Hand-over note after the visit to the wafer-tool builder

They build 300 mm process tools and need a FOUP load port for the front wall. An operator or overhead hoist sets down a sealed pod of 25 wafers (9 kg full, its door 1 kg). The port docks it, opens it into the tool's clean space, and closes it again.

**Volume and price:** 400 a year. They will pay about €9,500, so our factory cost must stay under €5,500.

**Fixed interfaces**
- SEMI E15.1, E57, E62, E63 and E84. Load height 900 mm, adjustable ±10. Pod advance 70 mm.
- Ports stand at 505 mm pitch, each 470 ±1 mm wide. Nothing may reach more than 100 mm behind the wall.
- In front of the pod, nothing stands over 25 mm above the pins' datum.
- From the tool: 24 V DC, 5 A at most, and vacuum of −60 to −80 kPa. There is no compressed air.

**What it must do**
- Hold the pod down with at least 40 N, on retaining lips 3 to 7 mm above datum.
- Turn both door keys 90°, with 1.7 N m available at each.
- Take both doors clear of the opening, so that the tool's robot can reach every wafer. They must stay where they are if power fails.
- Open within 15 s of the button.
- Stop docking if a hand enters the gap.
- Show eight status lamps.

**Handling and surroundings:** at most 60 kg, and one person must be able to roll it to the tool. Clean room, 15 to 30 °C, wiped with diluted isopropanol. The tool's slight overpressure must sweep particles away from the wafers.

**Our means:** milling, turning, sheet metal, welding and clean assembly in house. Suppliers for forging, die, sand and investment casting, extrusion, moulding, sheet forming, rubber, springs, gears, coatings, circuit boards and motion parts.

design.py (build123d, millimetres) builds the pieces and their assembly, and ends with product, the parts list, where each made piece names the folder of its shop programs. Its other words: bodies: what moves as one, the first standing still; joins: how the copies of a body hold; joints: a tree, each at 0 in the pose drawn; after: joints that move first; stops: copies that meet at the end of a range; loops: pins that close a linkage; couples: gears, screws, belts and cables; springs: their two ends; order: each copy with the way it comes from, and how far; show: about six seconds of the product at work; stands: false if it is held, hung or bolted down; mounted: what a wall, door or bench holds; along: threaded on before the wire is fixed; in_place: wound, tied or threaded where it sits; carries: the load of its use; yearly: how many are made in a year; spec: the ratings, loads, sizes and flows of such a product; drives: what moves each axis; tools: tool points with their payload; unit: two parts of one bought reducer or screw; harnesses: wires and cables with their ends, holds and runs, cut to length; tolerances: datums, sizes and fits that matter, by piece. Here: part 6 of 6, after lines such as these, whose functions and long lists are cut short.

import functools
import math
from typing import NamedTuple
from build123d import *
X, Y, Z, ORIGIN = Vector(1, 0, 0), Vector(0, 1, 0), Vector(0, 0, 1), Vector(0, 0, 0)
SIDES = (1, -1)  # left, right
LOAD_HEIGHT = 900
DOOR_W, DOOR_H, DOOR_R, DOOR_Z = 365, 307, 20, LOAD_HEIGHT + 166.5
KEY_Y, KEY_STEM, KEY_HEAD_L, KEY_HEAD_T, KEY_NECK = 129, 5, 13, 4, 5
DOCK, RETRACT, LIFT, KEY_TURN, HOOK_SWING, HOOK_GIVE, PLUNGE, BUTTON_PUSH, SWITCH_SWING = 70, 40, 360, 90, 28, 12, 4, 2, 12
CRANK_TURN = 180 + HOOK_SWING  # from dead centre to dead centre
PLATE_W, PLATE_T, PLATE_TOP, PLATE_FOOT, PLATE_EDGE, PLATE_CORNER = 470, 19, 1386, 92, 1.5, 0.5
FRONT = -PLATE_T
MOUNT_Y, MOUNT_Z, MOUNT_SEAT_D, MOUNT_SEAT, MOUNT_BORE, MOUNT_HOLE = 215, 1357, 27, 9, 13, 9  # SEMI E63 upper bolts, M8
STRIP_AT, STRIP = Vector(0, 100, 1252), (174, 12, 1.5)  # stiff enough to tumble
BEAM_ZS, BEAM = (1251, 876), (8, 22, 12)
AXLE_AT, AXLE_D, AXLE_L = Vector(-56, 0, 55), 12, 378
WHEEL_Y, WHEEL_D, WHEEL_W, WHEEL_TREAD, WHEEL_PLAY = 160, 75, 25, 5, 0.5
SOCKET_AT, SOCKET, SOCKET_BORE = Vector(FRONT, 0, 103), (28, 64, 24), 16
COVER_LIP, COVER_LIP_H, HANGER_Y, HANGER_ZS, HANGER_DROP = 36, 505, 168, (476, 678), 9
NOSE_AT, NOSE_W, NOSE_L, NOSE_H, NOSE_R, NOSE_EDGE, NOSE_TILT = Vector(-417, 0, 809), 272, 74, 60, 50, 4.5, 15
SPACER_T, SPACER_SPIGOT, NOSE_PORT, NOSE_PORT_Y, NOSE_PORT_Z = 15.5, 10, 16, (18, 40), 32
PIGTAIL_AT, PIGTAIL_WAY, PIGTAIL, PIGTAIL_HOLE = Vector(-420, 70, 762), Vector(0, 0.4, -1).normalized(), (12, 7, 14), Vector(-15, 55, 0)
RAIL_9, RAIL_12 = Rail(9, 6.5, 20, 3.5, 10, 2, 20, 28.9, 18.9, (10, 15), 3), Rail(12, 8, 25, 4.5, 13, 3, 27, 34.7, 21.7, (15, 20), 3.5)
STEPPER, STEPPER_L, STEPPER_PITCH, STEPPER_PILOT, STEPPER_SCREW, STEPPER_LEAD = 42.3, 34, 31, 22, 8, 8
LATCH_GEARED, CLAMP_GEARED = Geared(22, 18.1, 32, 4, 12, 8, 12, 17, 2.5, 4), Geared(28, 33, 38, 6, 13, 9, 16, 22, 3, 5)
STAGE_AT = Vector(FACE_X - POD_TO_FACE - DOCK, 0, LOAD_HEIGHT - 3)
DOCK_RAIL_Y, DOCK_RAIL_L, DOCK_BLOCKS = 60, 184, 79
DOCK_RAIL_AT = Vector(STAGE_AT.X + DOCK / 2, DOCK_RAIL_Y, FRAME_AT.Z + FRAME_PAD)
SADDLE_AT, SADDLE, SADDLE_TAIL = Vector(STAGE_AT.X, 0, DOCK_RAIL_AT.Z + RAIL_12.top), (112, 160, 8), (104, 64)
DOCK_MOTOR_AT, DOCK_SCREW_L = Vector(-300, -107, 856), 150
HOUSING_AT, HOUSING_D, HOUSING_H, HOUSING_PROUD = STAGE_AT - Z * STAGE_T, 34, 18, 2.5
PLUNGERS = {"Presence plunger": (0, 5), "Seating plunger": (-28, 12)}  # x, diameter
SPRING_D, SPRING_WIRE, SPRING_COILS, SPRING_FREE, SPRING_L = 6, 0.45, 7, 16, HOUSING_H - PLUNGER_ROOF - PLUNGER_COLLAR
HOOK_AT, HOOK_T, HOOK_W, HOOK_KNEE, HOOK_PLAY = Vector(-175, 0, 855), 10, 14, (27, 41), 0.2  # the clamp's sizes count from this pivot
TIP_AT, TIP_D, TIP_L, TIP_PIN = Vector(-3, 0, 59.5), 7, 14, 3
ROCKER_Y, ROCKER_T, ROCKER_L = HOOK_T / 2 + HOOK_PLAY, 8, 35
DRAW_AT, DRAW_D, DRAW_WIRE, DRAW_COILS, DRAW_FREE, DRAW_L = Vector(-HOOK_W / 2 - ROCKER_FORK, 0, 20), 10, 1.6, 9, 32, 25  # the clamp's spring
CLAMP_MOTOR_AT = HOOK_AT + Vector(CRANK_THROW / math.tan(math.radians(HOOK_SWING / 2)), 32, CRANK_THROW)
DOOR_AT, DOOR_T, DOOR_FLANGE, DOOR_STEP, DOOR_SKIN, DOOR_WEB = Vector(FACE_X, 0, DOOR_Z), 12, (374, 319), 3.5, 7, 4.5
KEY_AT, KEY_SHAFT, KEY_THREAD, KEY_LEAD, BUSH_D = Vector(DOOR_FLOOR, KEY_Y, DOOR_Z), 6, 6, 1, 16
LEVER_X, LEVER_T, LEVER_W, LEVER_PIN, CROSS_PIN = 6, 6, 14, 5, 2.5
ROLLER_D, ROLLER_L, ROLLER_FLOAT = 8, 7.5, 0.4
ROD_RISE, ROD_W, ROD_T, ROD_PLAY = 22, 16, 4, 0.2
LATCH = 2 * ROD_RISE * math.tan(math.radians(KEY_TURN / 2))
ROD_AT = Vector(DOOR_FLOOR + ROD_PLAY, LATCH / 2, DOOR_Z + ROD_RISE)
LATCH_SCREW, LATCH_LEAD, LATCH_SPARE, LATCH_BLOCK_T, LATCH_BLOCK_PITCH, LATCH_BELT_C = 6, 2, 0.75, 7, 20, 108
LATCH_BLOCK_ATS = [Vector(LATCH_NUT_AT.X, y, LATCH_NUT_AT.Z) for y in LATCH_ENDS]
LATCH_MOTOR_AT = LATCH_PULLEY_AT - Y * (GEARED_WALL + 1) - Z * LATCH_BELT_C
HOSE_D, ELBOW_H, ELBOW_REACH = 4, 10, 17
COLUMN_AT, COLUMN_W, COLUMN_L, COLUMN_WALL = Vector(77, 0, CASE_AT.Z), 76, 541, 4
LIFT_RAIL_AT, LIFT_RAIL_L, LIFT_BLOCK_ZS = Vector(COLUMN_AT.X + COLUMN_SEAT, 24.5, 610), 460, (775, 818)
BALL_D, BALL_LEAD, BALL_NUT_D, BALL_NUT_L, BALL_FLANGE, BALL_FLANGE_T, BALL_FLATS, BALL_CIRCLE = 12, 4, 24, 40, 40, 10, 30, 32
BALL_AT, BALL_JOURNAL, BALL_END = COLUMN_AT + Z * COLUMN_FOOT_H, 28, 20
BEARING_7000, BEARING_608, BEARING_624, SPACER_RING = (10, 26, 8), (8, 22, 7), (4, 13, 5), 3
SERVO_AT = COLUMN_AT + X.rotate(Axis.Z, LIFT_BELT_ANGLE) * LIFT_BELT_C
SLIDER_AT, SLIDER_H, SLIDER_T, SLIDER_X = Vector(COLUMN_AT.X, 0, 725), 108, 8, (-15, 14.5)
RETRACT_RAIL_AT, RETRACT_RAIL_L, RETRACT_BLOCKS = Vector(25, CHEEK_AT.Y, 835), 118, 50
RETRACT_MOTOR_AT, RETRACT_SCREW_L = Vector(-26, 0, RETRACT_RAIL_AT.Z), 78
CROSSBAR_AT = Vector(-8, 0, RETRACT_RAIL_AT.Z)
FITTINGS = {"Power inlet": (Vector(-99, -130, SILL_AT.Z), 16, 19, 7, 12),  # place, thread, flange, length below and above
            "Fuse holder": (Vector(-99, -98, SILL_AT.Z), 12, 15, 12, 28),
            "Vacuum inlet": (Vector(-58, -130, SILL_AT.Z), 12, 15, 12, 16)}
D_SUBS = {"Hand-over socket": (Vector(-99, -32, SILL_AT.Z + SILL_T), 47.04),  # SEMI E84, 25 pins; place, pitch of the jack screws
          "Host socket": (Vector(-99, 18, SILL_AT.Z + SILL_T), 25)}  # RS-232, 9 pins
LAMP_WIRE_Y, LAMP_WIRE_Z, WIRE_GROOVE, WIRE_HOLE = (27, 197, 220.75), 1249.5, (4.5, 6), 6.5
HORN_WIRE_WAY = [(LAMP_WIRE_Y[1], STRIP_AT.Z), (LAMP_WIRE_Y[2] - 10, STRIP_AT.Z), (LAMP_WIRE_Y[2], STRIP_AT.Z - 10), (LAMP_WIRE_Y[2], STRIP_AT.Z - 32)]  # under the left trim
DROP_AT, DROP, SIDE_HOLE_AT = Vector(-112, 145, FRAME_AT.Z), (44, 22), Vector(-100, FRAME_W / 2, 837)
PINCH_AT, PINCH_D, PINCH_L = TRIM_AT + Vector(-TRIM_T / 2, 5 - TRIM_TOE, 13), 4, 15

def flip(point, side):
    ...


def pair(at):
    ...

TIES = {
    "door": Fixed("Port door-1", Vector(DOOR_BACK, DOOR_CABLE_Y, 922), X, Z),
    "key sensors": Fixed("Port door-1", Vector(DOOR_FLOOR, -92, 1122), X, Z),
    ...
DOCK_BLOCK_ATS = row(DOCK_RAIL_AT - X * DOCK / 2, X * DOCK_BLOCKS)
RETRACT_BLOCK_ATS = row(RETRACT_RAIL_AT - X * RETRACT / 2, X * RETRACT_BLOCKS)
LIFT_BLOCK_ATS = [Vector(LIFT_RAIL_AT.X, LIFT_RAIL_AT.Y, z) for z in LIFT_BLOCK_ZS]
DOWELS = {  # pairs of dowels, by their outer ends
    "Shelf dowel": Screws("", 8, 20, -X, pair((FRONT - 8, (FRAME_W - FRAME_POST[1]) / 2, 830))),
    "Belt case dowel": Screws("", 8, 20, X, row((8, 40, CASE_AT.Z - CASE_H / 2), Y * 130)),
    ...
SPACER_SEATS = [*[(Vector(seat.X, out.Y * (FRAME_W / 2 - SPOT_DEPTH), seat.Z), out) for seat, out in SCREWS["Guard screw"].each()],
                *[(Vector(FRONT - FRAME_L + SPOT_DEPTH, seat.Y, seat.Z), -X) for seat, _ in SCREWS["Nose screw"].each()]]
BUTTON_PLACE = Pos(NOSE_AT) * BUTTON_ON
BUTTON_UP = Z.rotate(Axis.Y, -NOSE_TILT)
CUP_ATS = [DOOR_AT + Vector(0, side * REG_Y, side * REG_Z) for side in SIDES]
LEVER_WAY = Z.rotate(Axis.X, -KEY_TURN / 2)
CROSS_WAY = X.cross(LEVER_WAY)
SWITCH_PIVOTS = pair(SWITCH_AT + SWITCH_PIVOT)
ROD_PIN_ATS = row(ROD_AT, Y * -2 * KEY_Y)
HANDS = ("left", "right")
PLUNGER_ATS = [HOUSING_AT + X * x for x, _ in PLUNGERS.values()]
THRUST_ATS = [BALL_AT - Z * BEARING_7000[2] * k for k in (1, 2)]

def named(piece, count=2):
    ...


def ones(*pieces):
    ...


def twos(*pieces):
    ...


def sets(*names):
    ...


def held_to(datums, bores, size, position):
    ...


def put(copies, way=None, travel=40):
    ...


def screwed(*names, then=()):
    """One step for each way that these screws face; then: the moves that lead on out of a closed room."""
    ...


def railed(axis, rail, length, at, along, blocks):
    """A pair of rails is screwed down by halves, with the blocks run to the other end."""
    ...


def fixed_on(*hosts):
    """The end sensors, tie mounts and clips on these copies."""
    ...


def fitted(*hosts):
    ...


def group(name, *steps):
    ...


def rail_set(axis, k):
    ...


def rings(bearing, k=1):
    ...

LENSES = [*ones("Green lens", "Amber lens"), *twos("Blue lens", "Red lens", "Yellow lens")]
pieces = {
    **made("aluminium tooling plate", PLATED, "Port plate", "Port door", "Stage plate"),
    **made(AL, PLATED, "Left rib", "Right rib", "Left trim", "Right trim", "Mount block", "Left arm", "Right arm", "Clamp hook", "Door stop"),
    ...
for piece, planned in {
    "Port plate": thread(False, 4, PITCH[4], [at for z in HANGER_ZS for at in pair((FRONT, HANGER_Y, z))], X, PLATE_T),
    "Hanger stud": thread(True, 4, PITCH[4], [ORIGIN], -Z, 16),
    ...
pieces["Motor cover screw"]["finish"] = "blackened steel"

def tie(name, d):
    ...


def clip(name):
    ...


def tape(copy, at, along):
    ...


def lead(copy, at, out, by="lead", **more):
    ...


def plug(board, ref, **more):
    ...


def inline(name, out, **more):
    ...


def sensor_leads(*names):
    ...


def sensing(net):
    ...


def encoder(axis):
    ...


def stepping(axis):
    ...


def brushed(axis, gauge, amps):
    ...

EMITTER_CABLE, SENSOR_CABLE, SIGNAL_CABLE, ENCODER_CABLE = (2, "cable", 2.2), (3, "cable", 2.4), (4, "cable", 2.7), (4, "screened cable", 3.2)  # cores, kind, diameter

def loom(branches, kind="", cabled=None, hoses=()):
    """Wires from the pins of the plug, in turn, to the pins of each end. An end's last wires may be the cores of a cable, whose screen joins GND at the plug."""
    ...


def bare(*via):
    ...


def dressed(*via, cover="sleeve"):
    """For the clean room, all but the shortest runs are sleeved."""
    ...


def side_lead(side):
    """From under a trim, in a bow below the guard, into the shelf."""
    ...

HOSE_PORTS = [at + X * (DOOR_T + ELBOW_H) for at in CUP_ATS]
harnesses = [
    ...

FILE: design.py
    {"name": "Shelf", "after": "Shelf screw-1",
     "ends": {"plug": plug("Controller", "J5"), **sensor_leads("dock out", "dock in", "lift up"),
              "motor": lead("Dock motor-1", DOCK_MOTOR_AT + Vector(6 - STEPPER_L, -STEPPER / 2, -10), -Y),
              "button": lead("Button body-1", BUTTON_PLACE.position - BUTTON_UP * 28, -BUTTON_UP, "solder", row=X, pitch=3, after="Button nut-1"),
              "reader": lead("Reader plug-1", PIGTAIL_AT, -PIGTAIL_WAY, "JST SM 4", drawn="Reader plug-1", after="Reader plug-1", fitted_in_place=True),
              "beam": inline("Protrusion", -Z, mates="Protrusion.plug"), "pinch": inline("Pinch", -Z, mates="Pinch.plug")},
     "holds": {"port": {"at": NOSE_AT + Vector(-12, sum(NOSE_PORT_Y) / 2, NOSE_PORT_Z), "along": X}, "nose": tie("nose", 6), "motor tie": tie("dock motor", 7.2),
               "last": tie("shelf", 7.8), "drop": {"at": flip(DROP_AT, -1), "along": Vector(-2, -1, 3).normalized()}, "trunk": tie("shelf trunk", 9)},
     "runs": [dressed("button", 0, Vector(-443, -72, 820), Vector(-446, 10, 834), "port"),
              dressed("reader", 0, NOSE_AT + PIGTAIL_HOLE - Z * 6, NOSE_AT + PIGTAIL_HOLE + Z * 10, Vector(-452, 42, 838), "port", cover="white sleeve"),
              dressed("port", 0, Vector(-385, 29, 840), Vector(-356, 12, 830), "nose"), dressed("nose", 0, Vector(-352, -110, 828), Vector(-335, -148, 828), "motor tie"),
              dressed("motor", 0, Vector(-328, -156, 846), Vector(-292, -152, 830), "motor tie"), dressed("motor tie", 0, "last"),
              dressed("dock out", 0, Vector(-222, -134, 827), Vector(-196, -146, 827), "last"), dressed("dock in", 0, Vector(-143, -128, 829), Vector(-125, -142, 828), "drop"),
              dressed("last", 0, Vector(-123, -150, 829), "drop"), dressed("lift up", 0, Vector(-72, -110, 866), Vector(-126, -138, 836), "drop"),
              dressed("beam", 0, Vector(-86, -120, 742), Vector(-84, -56, 758), "trunk"), dressed("pinch", 0, Vector(-98, -132, 740), Vector(-90, -56, 756), "trunk"),
              dressed("drop", 0, Vector(-104, -131, 797), Vector(-98, -100, 780), Vector(-88, -52, 764), "trunk"), bare("trunk", 0, "plug")],
     **loom({"motor": stepping("DOCK"), "dock out": sensing("DOCK_OUT"), "dock in": sensing("DOCK_IN"), "lift up": sensing("LIFT_UP"), "beam": sensing("PROTRUSION"), "pinch": sensing("")[:2],
             "button": [*sensing("BUTTON"), ("BUTTON_LAMP", "AWG28 violet", 0.02)], "reader": [*sensing("READER_RX"), ("READER_TX", "AWG28 white", 0.01)]},
            cabled={"motor": ENCODER_CABLE, "button": SIGNAL_CABLE, "reader": SIGNAL_CABLE, "pinch": EMITTER_CABLE} | dict.fromkeys(("dock out", "dock in", "lift up", "beam"), SENSOR_CABLE))},
    {"name": "Protrusion", "after": "Shelf screw-1",
     "ends": {"plug": inline("Protrusion", Z, mates="Shelf.beam"), "beam": lead("Protrusion sensor-2", Z * BEAM_ZS[1], -X, row=Y)},
     "holds": {"sill": tie("sill", 3.2)},
     "runs": [dressed("beam", 0, Vector(-20, 0, 876), Vector(-28, -20, 875), Vector(-25, -80, 872), "sill"), dressed("sill", 0, Vector(-45, -126, 852), Vector(-92, -138, 838), Vector(-98, -140, 818), "plug")],
     **loom({"beam": sensing("PROTRUSION")}, cabled={"beam": SENSOR_CABLE})},
    {"name": "Pinch", "after": "Shelf screw-1",
     "ends": {"plug": inline("Pinch", Z, mates="Shelf.pinch"), "pinch": lead("Pinch sensor-2", flip(PINCH_AT, -1) - Z * PINCH_L, -Z, after="Pinch sensor-2")},
     "runs": [dressed("pinch", 0, Vector(-25, -211, 868), *side_lead(-1), Vector(-102, -156, 832), Vector(-101, -151, 818), "plug", cover="white sleeve")],
     **loom({"pinch": sensing("")[:2]}, cabled={"pinch": EMITTER_CABLE})},
    {"name": "Stage", "after": "Shelf screw-1",
     "ends": {"plug": plug("Controller", "J6"), "board": plug("Stage", "J1"), "motor": lead("Clamp motor-1", CLAMP_MOTOR_AT + Y * (CLAMP_GEARED.gearbox + CLAMP_GEARED.can), Y), **sensor_leads("clamped")},
     "holds": {"moving": clip("saddle"), "fixed": clip("stage loop"), "trunk": tie("stage trunk", 4.4)},
     "runs": [dressed("motor", 0, Vector(-160, 116, 860), Vector(-180, 108, 856), Vector(-204, 76, 850), "moving"), ["board", 90, Vector(-232, 40, 862), Vector(-214, 56, 856), "moving"],
              dressed("clamped", 0, *map(Vector, ((-174, -44, 868), (-192, -42, 850), (-204, -30, 846), (-204, 52, 846))), "moving"),
              {"via": ["moving", 215, Vector(-280, 78, 848), Vector(-298, 110, 840), Vector(-275, 148, 830), "fixed"], "cover": "braid"},
              dressed("fixed", 0, *map(Vector, ((-135, 148, 830), (-120, 143, 812), (-112, 110, 785), (-98, 25, 768))), "trunk", cover="braid"), bare("trunk", 0, "plug")],
     **loom({"motor": brushed("CLAMP", 26, 0.35), "board": [*encoder("")[:2], ("PRESENT", "AWG28 green", 0.01), ("SEATED", "AWG28 grey", 0.01)], "clamped": sensing("CLAMPED")}, " flex")},
    {"name": "Lamps", "after": "Shelf screw-1",
     "ends": {"plug": plug("Controller", "J7"), "board": plug("Lamp", "J1", fitted_in_place=True), "pinch": lead("Pinch sensor-1", PINCH_AT - Z * PINCH_L, -Z, after="Pinch sensor-1")},
     "holds": {"foot": {"at": Vector(-23, LAMP_WIRE_Y[2], 862), "along": Z}, "trunk": tie("lamp trunk", 3.6),
               "channel": tape("Port plate-1", (-4.5, STRIP_AT.Y, LAMP_WIRE_Z), Y), "trim": tape("Port plate-1", (FRONT - 1.7, LAMP_WIRE_Y[2], DOOR_Z), Z)},
     "runs": [dressed("board", 0, *[Vector(x, LAMP_WIRE_Y[k] + y, z) for x, k, y, z in (
                  (-3, 0, 0, 1266), (-3, 0, 0, LAMP_WIRE_Z + 6), (-3, 0, 6, LAMP_WIRE_Z))], "channel"),
              dressed("channel", 0, *[Vector(x, LAMP_WIRE_Y[k] + y, z) for x, k, y, z in (
                  (-2.5, 1, -12, LAMP_WIRE_Z), (-2.5, 1, 0, LAMP_WIRE_Z + 1))], *[Vector(x, *at) for x, at in zip((-16.5, -16, -16, -22), HORN_WIRE_WAY)], "trim"),
              dressed("trim", 0, Vector(-22, LAMP_WIRE_Y[2], 880), "foot"),
              bare("pinch", 0, "foot"),
              dressed("foot", 0, *side_lead(1), *map(Vector, ((-104, 152, 830), (-102, 142, 805), (-96, 105, 778), (-86, 52, 762))), "trunk", cover="white sleeve"), bare("trunk", 0, "plug")],
     **loom({"board": [*sensing("LAMP_DATA"), ("LAMP_CLOCK", "AWG28 yellow", 0.01), ("LAMP_LATCH", "AWG28 white", 0.01), ("+5V", "AWG28 orange", 0.07)], "pinch": sensing("PINCH")})},
    {"name": "Emitter", "after": "Beam sensor screw-1",
     "ends": {"plug": plug("Lamp", "J2"), "beam": lead("Protrusion sensor-1", Z * BEAM_ZS[0], -X, row=Y)},
     "runs": [bare("beam", 0, Vector(-4, 0, 1264), "plug")],
     **loom({"beam": sensing("")[:2]})},
]

product = {
    "name": "300 mm FOUP load port",
    "yearly": 400,
    # Levelled and bolted upright to the tool, its wheels hang clear of the floor; off the tool it leans forward onto the ball castors.
    "stands": False,
    "mounted": ["Port plate-1"],
    "pieces": pieces,
    "bodies": {
        "frame": ["Port plate-1"],
        "stage": [*ones("Stage plate", "Stage lid", "Saddle", "Dock nut", "Dock nut block", "Sensor housing", "Stage board", "Clamp bracket", "Crank bush", "Clamp motor", "Dock flag"),
                  *named("Dock block", 4), *named("Stage post", 4), *named("Kinematic pin", 3), *named("Pin lock nut", 3), *twos("Plunger spring", "Pivot bush"), *fixed_on("Saddle-1", "Clamp bracket-1"),
                  *sets("Saddle screw", "Stage post screw", "Stage screw", "Sensor housing screw", "Stage board screw", "Stage lid screw", "Dock nut screw", "Dock nut block screw", "Clamp bracket screw", "Clamp motor screw",
                        "Clamp sensor screw", "Dock flag screw", "Saddle clip screw")],
        "dock screw": ["Dock lead screw-1"],
        "presence plunger": ["Presence plunger-1"],
        "seating plunger": ["Seating plunger-1"],
        "crank": ones("Clamp crank", "Clamp motor shaft"),
        "rocker": ones("Clamp rocker", "Clamp pivot", "Clamp spring"),
        "hook": [*ones("Clamp lever", "Clamp hook", "Roller pin", "Hook screw", "Draw screw, thread lock"), "Pivot bush-3"],
        "hook roller": ["Clamp roller-1"],
        "carriage": [*ones("Lift slider", "Ball nut", "Carriage floor", "Hood", "Retract motor bracket", "Retract motor", "Lift flag"), *twos("Cheek", "Retract rail"), *named("Lift block", 4),
                     *fixed_on("Cheek-2"), *sets("Flag screw", "Retract sensor screw", "Cheek clip screw", "Cheek dowel"),
                     *sets("Slider screw", "Ball nut screw", "Cheek screw", "Carriage floor screw", "Hood screw", "Retract rail screw", "Retract buffer", "Retract bracket screw", "Retract motor screw")],
        "lift screw": [*ones("Ball screw", "Top bearing inner ring", "Bearing spacer", "Bearing lock nut", "Lift pulley", "Pulley key", "Lift pulley set screw"), *twos("Thrust bearing inner ring")],
        "lift rotor": ["Lift motor shaft-1", "Lift pulley-2", "Pulley key-2", "Lift pulley set screw-2"],
        "door": [*ones("Port door", "Left arm", "Right arm", "Crossbar", "Retract nut", "Centre cover", "Door board", "Latch motor bracket", "Latch motor", "Latch belt", "Vacuum elbow", "Vacuum tee", "Cable bracket"),
                 *twos("Suction cup", "Registration pin", "Cup ring", "Pad ring", "Pod switch", "Key bush", "Key support", "Key nut block", "Adjusting nut", "Rod guide",
                       "Latch screw block", "Latch bearing outer ring", "Door box", "Door stop", "Stop lock nut"),
                 *named("Retract block", 4), *named("Door board standoff"), *named("Box standoff", 4), *fixed_on("Port door-1", "Centre cover-1", "Cable bracket-1"),
                 *sets("Key mount screw", "Adjusting nut screw", "Rod guide screw", "Latch block screw", "Latch bracket screw", "Latch motor screw", "Door board screw", "Door box screw",
                       "Centre cover screw", "Arm screw", "Arm foot screw", "Crossbar screw", "Retract nut screw", "Key sensor screw", "Door stop screw", "Stop set screw",
                       "Cable bracket screw", "Arm clip screw", "Door clip screw")],
        "retract screw": ["Retract lead screw-1"],
        "rod": [*ones("Link rod", "Latch carriage", "Latch nut", "Latch nut set screw, thread lock"), *twos("Rod pin", "Latch carriage screw")],
        "latch screw": [*ones("Latch lead screw", "Latch pulley", "Latch pulley set screw"), *twos("Latch bearing inner ring")],
        "latch rotor": ["Latch motor shaft-1", "Latch motor pulley-1", "Latch pulley set screw-2"],
        "left key": ["Latch key-1", "Key lever-1", "Cross pin-1"],
        "right key": ["Latch key-2", "Key lever-2", "Cross pin-2"],
        "left roller": ["Key roller-1"],
        "right roller": ["Key roller-2"],
        "left pod lever": ["Pod switch lever-1"],
        "right pod lever": ["Pod switch lever-2"],
        "button": ["Button cap-1"],
        "left wheel": ["Wheel-1", "Wheel tread-1"],
        "right wheel": ["Wheel-2", "Wheel tread-2"],
    },
    "joins": [
        *[[copy, "Port plate-1", "press"] for copy in twos("Mount bush") + sets("Shelf dowel", "Belt case dowel")],
        *[[copy, "Lamp panel-1", "glue"] for copy in ["Overlay tape-1", *LENSES]],
        ["Lamp overlay-1", "Overlay tape-1", "glue"],
        ["Nose overlay-1", "Nose-1", "glue"],
        *[[copy, "Lift slider-1", "press"] for copy in sets("Cheek dowel")],
        ["Nose-1", "Nose spacer-1", "glue"],
        *[[copy, "Nose spacer-1", "press"] for copy in named("Nose insert", 4)],
        *[[copy, "Column head-1", "press"] for copy in sets("Column dowel", "Channel dowel")],
        *[[copy, "Clamp bracket-1", "press"] for copy in ["Crank bush-1", *twos("Pivot bush")]],
        ["Pivot bush-3", "Clamp lever-1", "press"],
        ["Clamp pivot-1", "Clamp rocker-1", "press"],
        ["Roller pin-1", "Clamp hook-1", "press"],
        *[[copy, "Port door-1", "glue"] for copy in twos("Cup ring", "Pad ring")],
        *[[bush, support, "press"] for bush, support in zip(named("Key bush"), named("Key support"))],
        *[[copy, "Link rod-1", "press"] for copy in twos("Rod pin")],
        *[[pin, lever, "press"] for pin, lever in zip(named("Cross pin"), named("Key lever"))],
        ["Top bearing inner ring-1", "Ball screw-1", "press"],
        *[[copy, trim, "glue"] for copy, trim in zip(twos("Pinch sensor", "Pinch mirror"), 2 * ones("Left trim", "Right trim"))],
        *[[copy, tie.on, "glue"] for copy, tie in zip(named("Tie mount", len(TIES)), TIES.values())],
        *[[copy, "Port plate-1", "glue"] for copy in twos("Large tie mount")],
        *[[copy, "Lower cover-1", "glue"] for copy in [*twos("Cover tie mount"), "Large cover tie mount-1"]],
    ],
    "joints": [
        {"name": "dock", "type": "slide", "on": "frame", "moves": "stage", "at": SADDLE_AT, "axis": X, "range": [0, DOCK]},
        {"name": "dock screw", "type": "hinge", "on": "frame", "moves": "dock screw", "at": DOCK_MOTOR_AT, "axis": X},
        {"name": "clamp", "type": "hinge", "on": "stage", "moves": "crank", "at": CLAMP_MOTOR_AT, "axis": -Y, "range": [0, CRANK_TURN]},
        {"name": "rocker", "type": "hinge", "on": "stage", "moves": "rocker", "at": HOOK_AT, "axis": -Y},
        {"name": "hook", "type": "hinge", "on": "rocker", "moves": "hook", "at": HOOK_AT, "axis": Y, "range": [0, HOOK_GIVE], "after": {"clamp": CRANK_TURN}},
        {"name": "hook roller", "type": "hinge", "on": "hook", "moves": "hook roller", "at": HOOK_AT + TIP_AT, "axis": Y},
        *[{"name": name.lower(), "type": "slide", "on": "stage", "moves": name.lower(), "at": at, "axis": -Z, "range": [0, PLUNGE]} for name, at in zip(PLUNGERS, PLUNGER_ATS)],
        {"name": "lift", "type": "slide", "on": "frame", "moves": "carriage", "at": SLIDER_AT + Z * SLIDER_H / 2, "axis": Z, "range": [-LIFT, 0], "after": {"retract": RETRACT}},
        {"name": "lift screw", "type": "hinge", "on": "frame", "moves": "lift screw", "at": BALL_AT, "axis": Z},
        {"name": "lift rotor", "type": "hinge", "on": "frame", "moves": "lift rotor", "at": SERVO_AT, "axis": Z},
        {"name": "retract", "type": "slide", "on": "carriage", "moves": "door", "at": CROSSBAR_AT, "axis": X, "range": [0, RETRACT]},
        {"name": "retract screw", "type": "hinge", "on": "carriage", "moves": "retract screw", "at": RETRACT_MOTOR_AT, "axis": X},
        {"name": "latch", "type": "slide", "on": "door", "moves": "rod", "at": ROD_AT + X * ROD_T / 2, "axis": -Y, "range": [-LATCH_SPARE, LATCH + LATCH_SPARE]},
        {"name": "latch screw", "type": "hinge", "on": "door", "moves": "latch screw", "at": LATCH_BLOCK_ATS[0], "axis": Y},
        {"name": "latch rotor", "type": "hinge", "on": "door", "moves": "latch rotor", "at": LATCH_MOTOR_AT, "axis": Y},
        *[{"name": f"{side} key", "type": "screw", "pitch": KEY_LEAD, "on": "door", "moves": f"{side} key", "at": at, "axis": X, "range": [-1, KEY_TURN + 1]} for side, at in zip(HANDS, pair(KEY_AT))],
        *[{"name": f"{side} roller", "type": "turn-slide", "on": "rod", "moves": f"{side} roller", "at": at, "axis": X, "range": {"slide": [-ROLLER_FLOAT, ROLLER_FLOAT]}} for side, at in zip(HANDS, ROD_PIN_ATS)],
        *[{"name": f"{side} pod lever", "type": "hinge", "on": "door", "moves": f"{side} pod lever", "at": at, "axis": way, "range": [0, SWITCH_SWING]} for side, at, way in zip(HANDS, SWITCH_PIVOTS, (Z, -Z))],
        {"name": "button", "type": "slide", "on": "frame", "moves": "button", "at": BUTTON_PLACE.position, "axis": -BUTTON_UP, "range": [0, BUTTON_PUSH]},
        *[{"name": f"{side} wheel", "type": "hinge", "on": "frame", "moves": f"{side} wheel", "at": at, "axis": Y} for side, at in zip(HANDS, pair(AXLE_AT + Y * WHEEL_Y))],
    ],
    "stops": [
        {"joint": "dock", "at": 0, "between": ["Dock block-1", "Dock buffer-1"]},
        {"joint": "dock", "at": DOCK, "between": ["Dock block-2", "Dock buffer-2"]},
        {"joint": "retract", "at": 0, "between": ["Stop set screw-1", "Port plate-1"]},
        {"joint": "retract", "at": RETRACT, "between": ["Retract block-2", "Retract buffer-2"]},
        {"joint": "lift", "at": 0, "between": ["Lift slider-1", "Top buffer-1"]},
        {"joint": "lift", "at": -LIFT, "between": ["Carriage floor-1", "Bottom buffer-1"]},
        {"joint": "latch", "at": -LATCH_SPARE, "between": ["Latch carriage-1", "Latch screw block-1"]},
        {"joint": "latch", "at": LATCH + LATCH_SPARE, "between": ["Latch carriage-1", "Latch screw block-2"]},
        *[{"joint": "hook", "at": at, "between": ["Clamp lever-1", "Clamp rocker-1"]} for at in (0, HOOK_GIVE)],
        *[{"joint": name.lower(), "at": at, "between": [f"{name}-1", stop]} for name in PLUNGERS for at, stop in ((0, "Sensor housing-1"), (PLUNGE, "Stage board-1"))],
    ],
    "loops": [
        {"between": ["rocker", "crank"], "type": "slot", "at": Vector(CLAMP_MOTOR_AT.X, ROCKER_Y + ROCKER_T / 2, HOOK_AT.Z), "axis": Y, "along": X},
        *[{"between": [f"{side} key", f"{side} roller"], "type": "slot", "at": at + X * (LEVER_X + LEVER_T / 2), "axis": X, "along": LEVER_WAY} for side, at in zip(HANDS, ROD_PIN_ATS)],
    ],
    "couples": [
        {"follows": "dock screw", "drive": "dock", "ratio": -360 / STEPPER_LEAD, "between": ["Dock lead screw-1", "Dock nut-1"], "unit": True},
        {"follows": "retract screw", "drive": "retract", "ratio": -360 / STEPPER_LEAD, "between": ["Retract lead screw-1", "Retract nut-1"], "unit": True},
        {"follows": "lift screw", "drive": "lift", "ratio": -360 / BALL_LEAD, "between": ["Ball screw-1", "Ball nut-1"], "unit": True},
        {"follows": "lift rotor", "drive": "lift screw", "between": ["Lift pulley-2", "Lift pulley-1"], "belt": "Lift belt-1"},
        {"follows": "latch screw", "drive": "latch", "ratio": 360 / LATCH_LEAD, "between": ["Latch lead screw-1", "Latch nut-1"], "unit": True},
        {"follows": "latch rotor", "drive": "latch screw", "between": ["Latch motor pulley-1", "Latch pulley-1"], "belt": "Latch belt-1"},
    ],
    "springs": [
        *[{"copy": copy, "from": ["stage", at - Z * HOUSING_H], "to": [name.lower(), at - Z * (HOUSING_H - SPRING_L)]} for copy, name, at in zip(named("Plunger spring"), PLUNGERS, PLUNGER_ATS)],
        {"copy": "Clamp spring-1", "from": ["rocker", HOOK_AT + DRAW_AT], "to": ["hook", HOOK_AT + DRAW_AT - X * DRAW_L]},
    ],
    "drives": [
        {"joint": "dock", "by": ["Dock motor-1", "Dock lead screw-1"], "rated": 60, "peak": 100, "speed": 50, "brake": False},
        {"joint": "clamp", "by": ["Clamp motor-1", "Clamp motor shaft-1"], "rated": 0.6, "peak": 1.1, "speed": 360, "brake": False},
        {"joint": "latch", "by": ["Latch motor-1", "Latch motor shaft-1"], "rated": 185, "peak": 220, "speed": 7, "brake": False},  # the peak is the bridge's current limit
        {"joint": "retract", "by": ["Retract motor-1", "Retract lead screw-1"], "rated": 60, "peak": 100, "speed": 60, "brake": False},
        {"joint": "lift", "by": ["Lift motor-1", "Lift motor shaft-1"], "rated": 250, "peak": 480, "speed": 150, "brake": True},  # the peak is the bridge's current limit: 5.8 A, 0.34 N m
    ],
    "tools": [
        {"on": "Stage plate-1", "at": STAGE_AT + X * 25, "payload_kg": 9},  # a full pod
        {"on": "Port door-1", "at": DOOR_AT, "payload_kg": 1},  # the pod's door
    ],
    "carries": [{"on": named("Kinematic pin", 3), "newtons": 90}],

    "tolerances": {  # the faces that meet the tool and the pod, and what locates the drives
        "Port plate": held_to([(0, 0, SOCKET_AT.Z), *pair((-1, MOUNT_Y, MOUNT_Z))], [(FRONT / 2, at.Y, at.Z) for name in ("Shelf dowel", "Belt case dowel") for at in DOWELS[name].seats], "H7", 0.2),
        "Port door": held_to([ORIGIN, *pair((1, KEY_Y, 0))], pair((1, KEY_Y, 0)), "H10", 0.15),
        "Column foot": held_to([Y * BEARING_7000[1] / 2, THRUST_ATS[0] - COLUMN_AT], [THRUST_ATS[0] - COLUMN_AT], "H7", 0.05),
        "together": [["Cheek", "Lift slider"], ["Column channel", "Column head"]],  # squared and screwed up first, then reamed for their dowels
    },
    "harnesses": harnesses,
    "order": [
        *[group(f"{hand} trim", put(f"{hand.title()} trim-1"), put(f"Pinch mirror-{k}", X)) for k, hand in enumerate(HANDS, 1)],
        put("Port plate-1"), *fitted("Port plate-1"), *screwed("Loop clip screw", "Inlet clip screw", "Shelf dowel", "Belt case dowel"),
        put(twos("Large tie mount"), X), put(ones("Left rib", "Right rib"), X), *screwed("Rib screw", "Recess screw"),
        put([*ones("Mount socket", "Lamp board", "Vacuum valve"), *twos("Mount block", "Mount bush"), *named("Hanger stud", 4)], -X),
        *screwed("Mount block screw", "Socket screw", "Lamp board screw", "Valve screw"),
        group("lamps", put("Lamp panel-1"), put("Overlay tape-1", -X), put("Lamp overlay-1", -X), put(LENSES, -X)),
        put("@lamps", -X), *screwed("Lamp panel screw"),
        put(twos("Protrusion sensor"), X), *screwed("Beam sensor screw"),
        group("axle", put("Axle-1"), *[put([f"{piece}-{k}" for piece in unit], Y * side, 80) for unit in (["Collar"], ["Wheel", "Wheel tread"], ["Axle block"]) for k, side in enumerate(SIDES, 1)],
              *screwed("Collar set screw", "Axle set screw")),
        *[group(f"foot {k}", put(f"Height adjuster-{k}"), put(f"Height lock nut-{k}", Z, 60)) for k in (1, 2, 3)],
        group("base", put("Base plate-1"), put([*twos("Side plate"), "Cover post-1"], Z), *screwed("Side plate screw", "Cover post screw"),
              put("@axle", -Z), *screwed("Axle block screw"), put(twos("Ball castor"), -Z), *[put(f"@foot {k}", -Z, 90) for k in (1, 2, 3)]),
        put("@base", -X, 60), *screwed("Base screw"),
        group("rod", put("Link rod-1"), put(twos("Key roller"), X), put(twos("Rod pin"), X)),
        group("latch screw", put("Latch carriage-1"), put(ones("Latch lead screw", "Latch nut"), Y, 70), *screwed("Latch nut set screw, thread lock"),
              *[step for k, side in enumerate(SIDES, 1) for step in (put(rings("Latch", k), Y * side), put(f"Latch screw block-{k}", Y * side))], put("Latch pulley-1", Y)),
        group("latch motor", put("Latch motor bracket-1"), put(ones("Latch motor", "Latch motor shaft"), -Y), *screwed("Latch motor screw"), put("Latch motor pulley-1", Y)),
        group("door", put("Port door-1"), put(twos("Suction cup", "Cup ring", "Pad ring"), -X), put(twos("Registration pin"), -X), put([*ones("Vacuum elbow", "Vacuum tee"), *twos("Key support")], X),
              *[put([f"Pod switch-{k}", f"Pod switch lever-{k}"], X) for k in (1, 2)],
              put(twos("Key bush"), -X), put("@rod", X), put(twos("Rod guide"), X), *screwed("Rod guide screw"),
              put(twos("Latch key"), -X, 50), put(twos("Key lever"), X), put(twos("Cross pin"), CROSS_WAY, 16), put(twos("Key nut block"), X), *screwed("Key mount screw"),
              put(twos("Adjusting nut"), X), *screwed("Adjusting nut screw"), *fitted("Port door-1"), *screwed("Key sensor screw"),
              put("@latch screw", X), *screwed("Latch block screw", "Latch carriage screw"), put("@latch motor", X), *screwed("Latch bracket screw", "Latch pulley set screw"),
              {"put": ["Latch belt-1"], "in_place": "wound"},
              put([*named("Door board standoff"), *named("Box standoff", 4)], X), put("Door board-1", X), *screwed("Door board screw"),
              put("Centre cover-1", X), *screwed("Centre cover screw"), *fitted("Centre cover-1"), *screwed("Door clip screw"),
              put(twos("Door stop"), X), *screwed("Door stop screw", "Stop set screw"), put(twos("Stop lock nut"), X)),
        group("column head", put("Column head-1"), *screwed("Top buffer", "Column dowel")),
        group("ball screw", put(ones("Ball screw", "Ball nut")), put("Lift slider-1", Z, 140), *screwed("Ball nut screw"), put("Bearing clamp-1", -Z, 60),
              put(rings("Thrust", 1), -Z, 60), put(rings("Thrust", 2), -Z, 60), put("Bearing spacer-1", -Z), put("Bearing lock nut-1", -Z), put("Column foot-1", -Z, 100),
              *screwed("Bearing clamp screw"), put("Pulley key-1", X, 30), put("Lift pulley-1", -Z), put("Lift pulley set screw-1", X, 10), put(rings("Top"), Z), put("@column head", Z)),
        group("column", put("Column-1"), put(rail_set("Lift", 1), -X), put(rail_set("Lift", 2), -X), *railed("Lift", RAIL_9, LIFT_RAIL_L, LIFT_RAIL_AT, Z, LIFT_BLOCK_ATS),
              put("@ball screw", -X, 60), *screwed("Slider screw", "Column back screw", "Column side screw", "Back grease plug"),
              put("Column channel-1", -X), *screwed("Channel screw", "Channel dowel", "Side grease plug"), put("Column stay-1", -X), *screwed("Column stay screw", "Bottom buffer")),
        group("lift motor", put(ones("Lift motor", "Lift motor shaft")), put("Pulley key-2", X, 30), put("Lift pulley-2", -Z), put("Lift pulley set screw-2", X, 10),
              put("Motor slide-1", -Z), *screwed("Lift motor screw")),
        group("arms", put("Retract motor bracket-1"), put(ones("Retract motor", "Retract lead screw", "Retract nut"), -X, 90), *screwed("Retract motor screw"),
              put("Crossbar-1", X, 70), *screwed("Retract nut screw"), put("Left arm-1", Y), put("Right arm-1", -Y), *screwed("Crossbar screw")),
        group("right cheek", put("Cheek-2"), *fitted("Cheek-2"), *screwed("Retract sensor screw", "Cheek clip screw")),
        group("lift", put("Belt case-1"), put("Motor cover lug-1", Z), *screwed("Lug screw"), put("@column", Z), *screwed("Column foot screw"), put("@lift motor", Z),
              {"put": ["Lift belt-1"], "in_place": "wound"}, *screwed("Motor slide screw"), put("Belt cover-1", -Z), *screwed("Belt cover screw"), put("Grommet-1", -Z),
              put("Cheek-1", Y), put("@right cheek", -Y), *screwed("Cheek screw", "Cheek dowel"), put(rail_set("Retract", 1), -Y, 15), put(rail_set("Retract", 2), Y, 15),
              *railed("Retract", RAIL_9, RETRACT_RAIL_L, RETRACT_RAIL_AT, X, RETRACT_BLOCK_ATS), *screwed("Retract buffer"),
              put("Carriage floor-1", -Z), *screwed("Carriage floor screw"), put("Hood-1", Z, 130), *screwed("Hood screw"),
              {"put": ["@arms"], "path": [Z * 0.5, X * -150]}, *screwed("Retract bracket screw", then=[X * 18, Z * 110]),
              *screwed("Arm foot screw", then=[Z * 33, X * -100]), put("Lift flag-1", -X), *screwed("Flag screw"),
              put("@door", -X, 80), *screwed("Arm screw"), put("Cable bracket-1", Y), *screwed("Cable bracket screw"), *fitted("Cable bracket-1"), *screwed("Arm clip screw")),
        put("@lift", X, 100), *screwed("Belt case screw", "Stay plate screw"), put("Motor cover-1", Z, 110), put("Motor cover plate-1", Y), *screwed("Motor cover screw"),
        group("controller", put("Slot liner-1"), *fitted("Slot liner-1"), *screwed("Bottom sensor screw"),
              put(named("Controller standoff", 6), -X), *screwed("Standoff screw"), put("Controller board-1", -X), *screwed("Controller screw")),
        put("@controller", -X), *screwed("Liner screw"),
        group("connectors", put("Connector bracket-1"), put("Grommet-2", -Z), put(ones(*FITTINGS), -Z), put([*ones("Inlet nut", *D_SUBS), *twos("Panel nut")], Z), put(named("Jack post", 4), -Z, 10)),
        put("@connectors", -X, 120), *screwed("Connector bracket screw", "Earth screw"),
        group("rocker", put("Clamp lever-1"), put("Pivot bush-3", Y), put("Clamp rocker-1", Y), put("Clamp spring-1", -X), *screwed("Draw screw, thread lock")),
        group("hook", put("Clamp hook-1"), put("Clamp roller-1", -X), put("Roller pin-1", Y)),
        group("clamp", put("Clamp bracket-1"), put(ones("Crank bush", "Pivot bush"), -Y, 70), put("Pivot bush-2", Y), put(ones("Clamp motor", "Clamp motor shaft"), Y), *screwed("Clamp motor screw"),
              put("Clamp crank-1", -Y, 70), put("@rocker", -X, 70), put("Clamp pivot-1", Y, 60)),
        group("saddle", put("Saddle-1"), put(named("Stage post", 4), Z), *screwed("Stage post screw"), *fitted("Saddle-1"), *screwed("Saddle clip screw")),
        group("tie bar", put("Tie bar-1"), *fitted("Tie bar-1"), *screwed("Top sensor screw")),
        group("dock drive", put("Dock motor bracket-1"), put(ones("Dock motor", "Dock lead screw", "Dock nut"), -X, 160), *screwed("Dock motor screw"), put("Dock nut block-1", X, 110), *screwed("Dock nut screw")),
        group("nose", put("Nose-1"), put("Nose overlay-1", BUTTON_UP), put(ones("Button body", "Button cap"), BUTTON_UP), put("Button nut-1", -BUTTON_UP), put("Nose spacer-1", X), put(named("Nose insert", 4), X),
              put("Nose floor-1", -Z), *screwed("Nose floor screw")),
        group("stage", put("Stage plate-1"), put([*named("Kinematic pin", 3), "Stage lid-1"], Z), put([*named("Pin lock nut", 3), "Sensor housing-1"], -Z), *screwed("Stage lid screw", "Sensor housing screw"),
              put(ones(*PLUNGERS), -Z), put(twos("Plunger spring"), -Z), put("Stage board-1", -Z), *screwed("Stage board screw")),
        group("shelf", put("Shelf frame-1"), put(rail_set("Dock", 1), Z, 70), put(rail_set("Dock", 2), Z, 70),
              *railed("Dock", RAIL_12, DOCK_RAIL_L, DOCK_RAIL_AT, X, DOCK_BLOCK_ATS), *screwed("Dock buffer"), *fitted("Shelf frame-1"), *screwed("Dock sensor screw", "Shelf clip screw"),
              put("@saddle", Z, 70), *screwed("Saddle screw"), put("@clamp", Z, 70), *screwed("Clamp bracket screw"), *fitted("Clamp bracket-1"), *screwed("Clamp sensor screw"),
              put("@dock drive", Z, 70), *screwed("Dock bracket screw", "Dock nut block screw"), put("Dock flag-1", Z, 70), *screwed("Dock flag screw"),
              put("@tie bar", Z), *screwed("Tie bar screw"), put("Shelf cover-1", Z, 170),
              *[put(f"Cover spacer-{k}", out) for k, (_, out) in enumerate(SPACER_SEATS, 1)], put("@nose", -X), *screwed("Nose screw", then=[X * 20, Z * 60]),
              put("Side guard-1", Y), put("Side guard-2", -Y), *screwed("Guard screw")),
        put("@shelf", -X, 80), *screwed("Shelf screw"), *[{"put": [f"@{hand} trim"], "path": [Z * 45, X * -40]} for hand in HANDS], *screwed("Trim screw"),
        *[{"put": [copy], "path": [Z * -20, Y * side * 40]} for copy, side in zip(twos("Pinch sensor"), SIDES)], put("Deck-1", Z), *screwed("Deck screw"),
        put("@stage", Z, 50), *screwed("Stage screw"), put("@hook", Z), *screwed("Hook screw"),
        put([*ones("Hatch", "Wire strip"), *twos("Door box")], X, 50), *screwed("Hatch screw", "Wire strip screw", "Door box screw"),
        {"put": ["Foot cover-1"], "path": [Z * 280, X * -150]}, *screwed("Foot side screw", "Foot front screw"),
        {"put": ["Lower cover-1"], "path": [Z * HANGER_DROP, X * -150, Z * -13, X * -400]}, *screwed("Lower cover screw"),
        put([*twos("Cover tie mount"), "Large cover tie mount-1"], Y), put("Reader plug-1", -Z),
    ],
    "show": [
        {"light": True, "seconds": 0.2},
        {"move": {"presence plunger": PLUNGE, "seating plunger": PLUNGE, "button": BUTTON_PUSH, "clamp": CRANK_TURN}, "seconds": 0.6},
        {"move": {"button": 0, "dock": DOCK}, "seconds": 1.2},
        {"move": {"left pod lever": SWITCH_SWING, "right pod lever": SWITCH_SWING, "latch": LATCH}, "seconds": 0.8},
        {"move": {"retract": RETRACT}, "seconds": 0.6},
        {"move": {"lift": -LIFT}, "seconds": 2.1},
    ],
    "spec": {
        "size": [590, PLATE_W, PLATE_TOP],
        "grams": 50000,
        "volts": 24,
        "watts": 100,
        "wafer": 300,
        "range_c": [15, 30],
        "flows": [{"of": "vacuum", "bar": -0.8, "in": cup + Vector(-1, 0, 0), "out": port - Z * (ELBOW_REACH - 13), "bore": 1.5} for cup, port in zip(CUP_ATS, HOSE_PORTS)],
        "mates": [["Stage plate-1", "load port", Vector(STAGE_AT.X, 0, LOAD_HEIGHT), Z], ["Port door-1", "port door", DOOR_AT, -X]],
    },
}
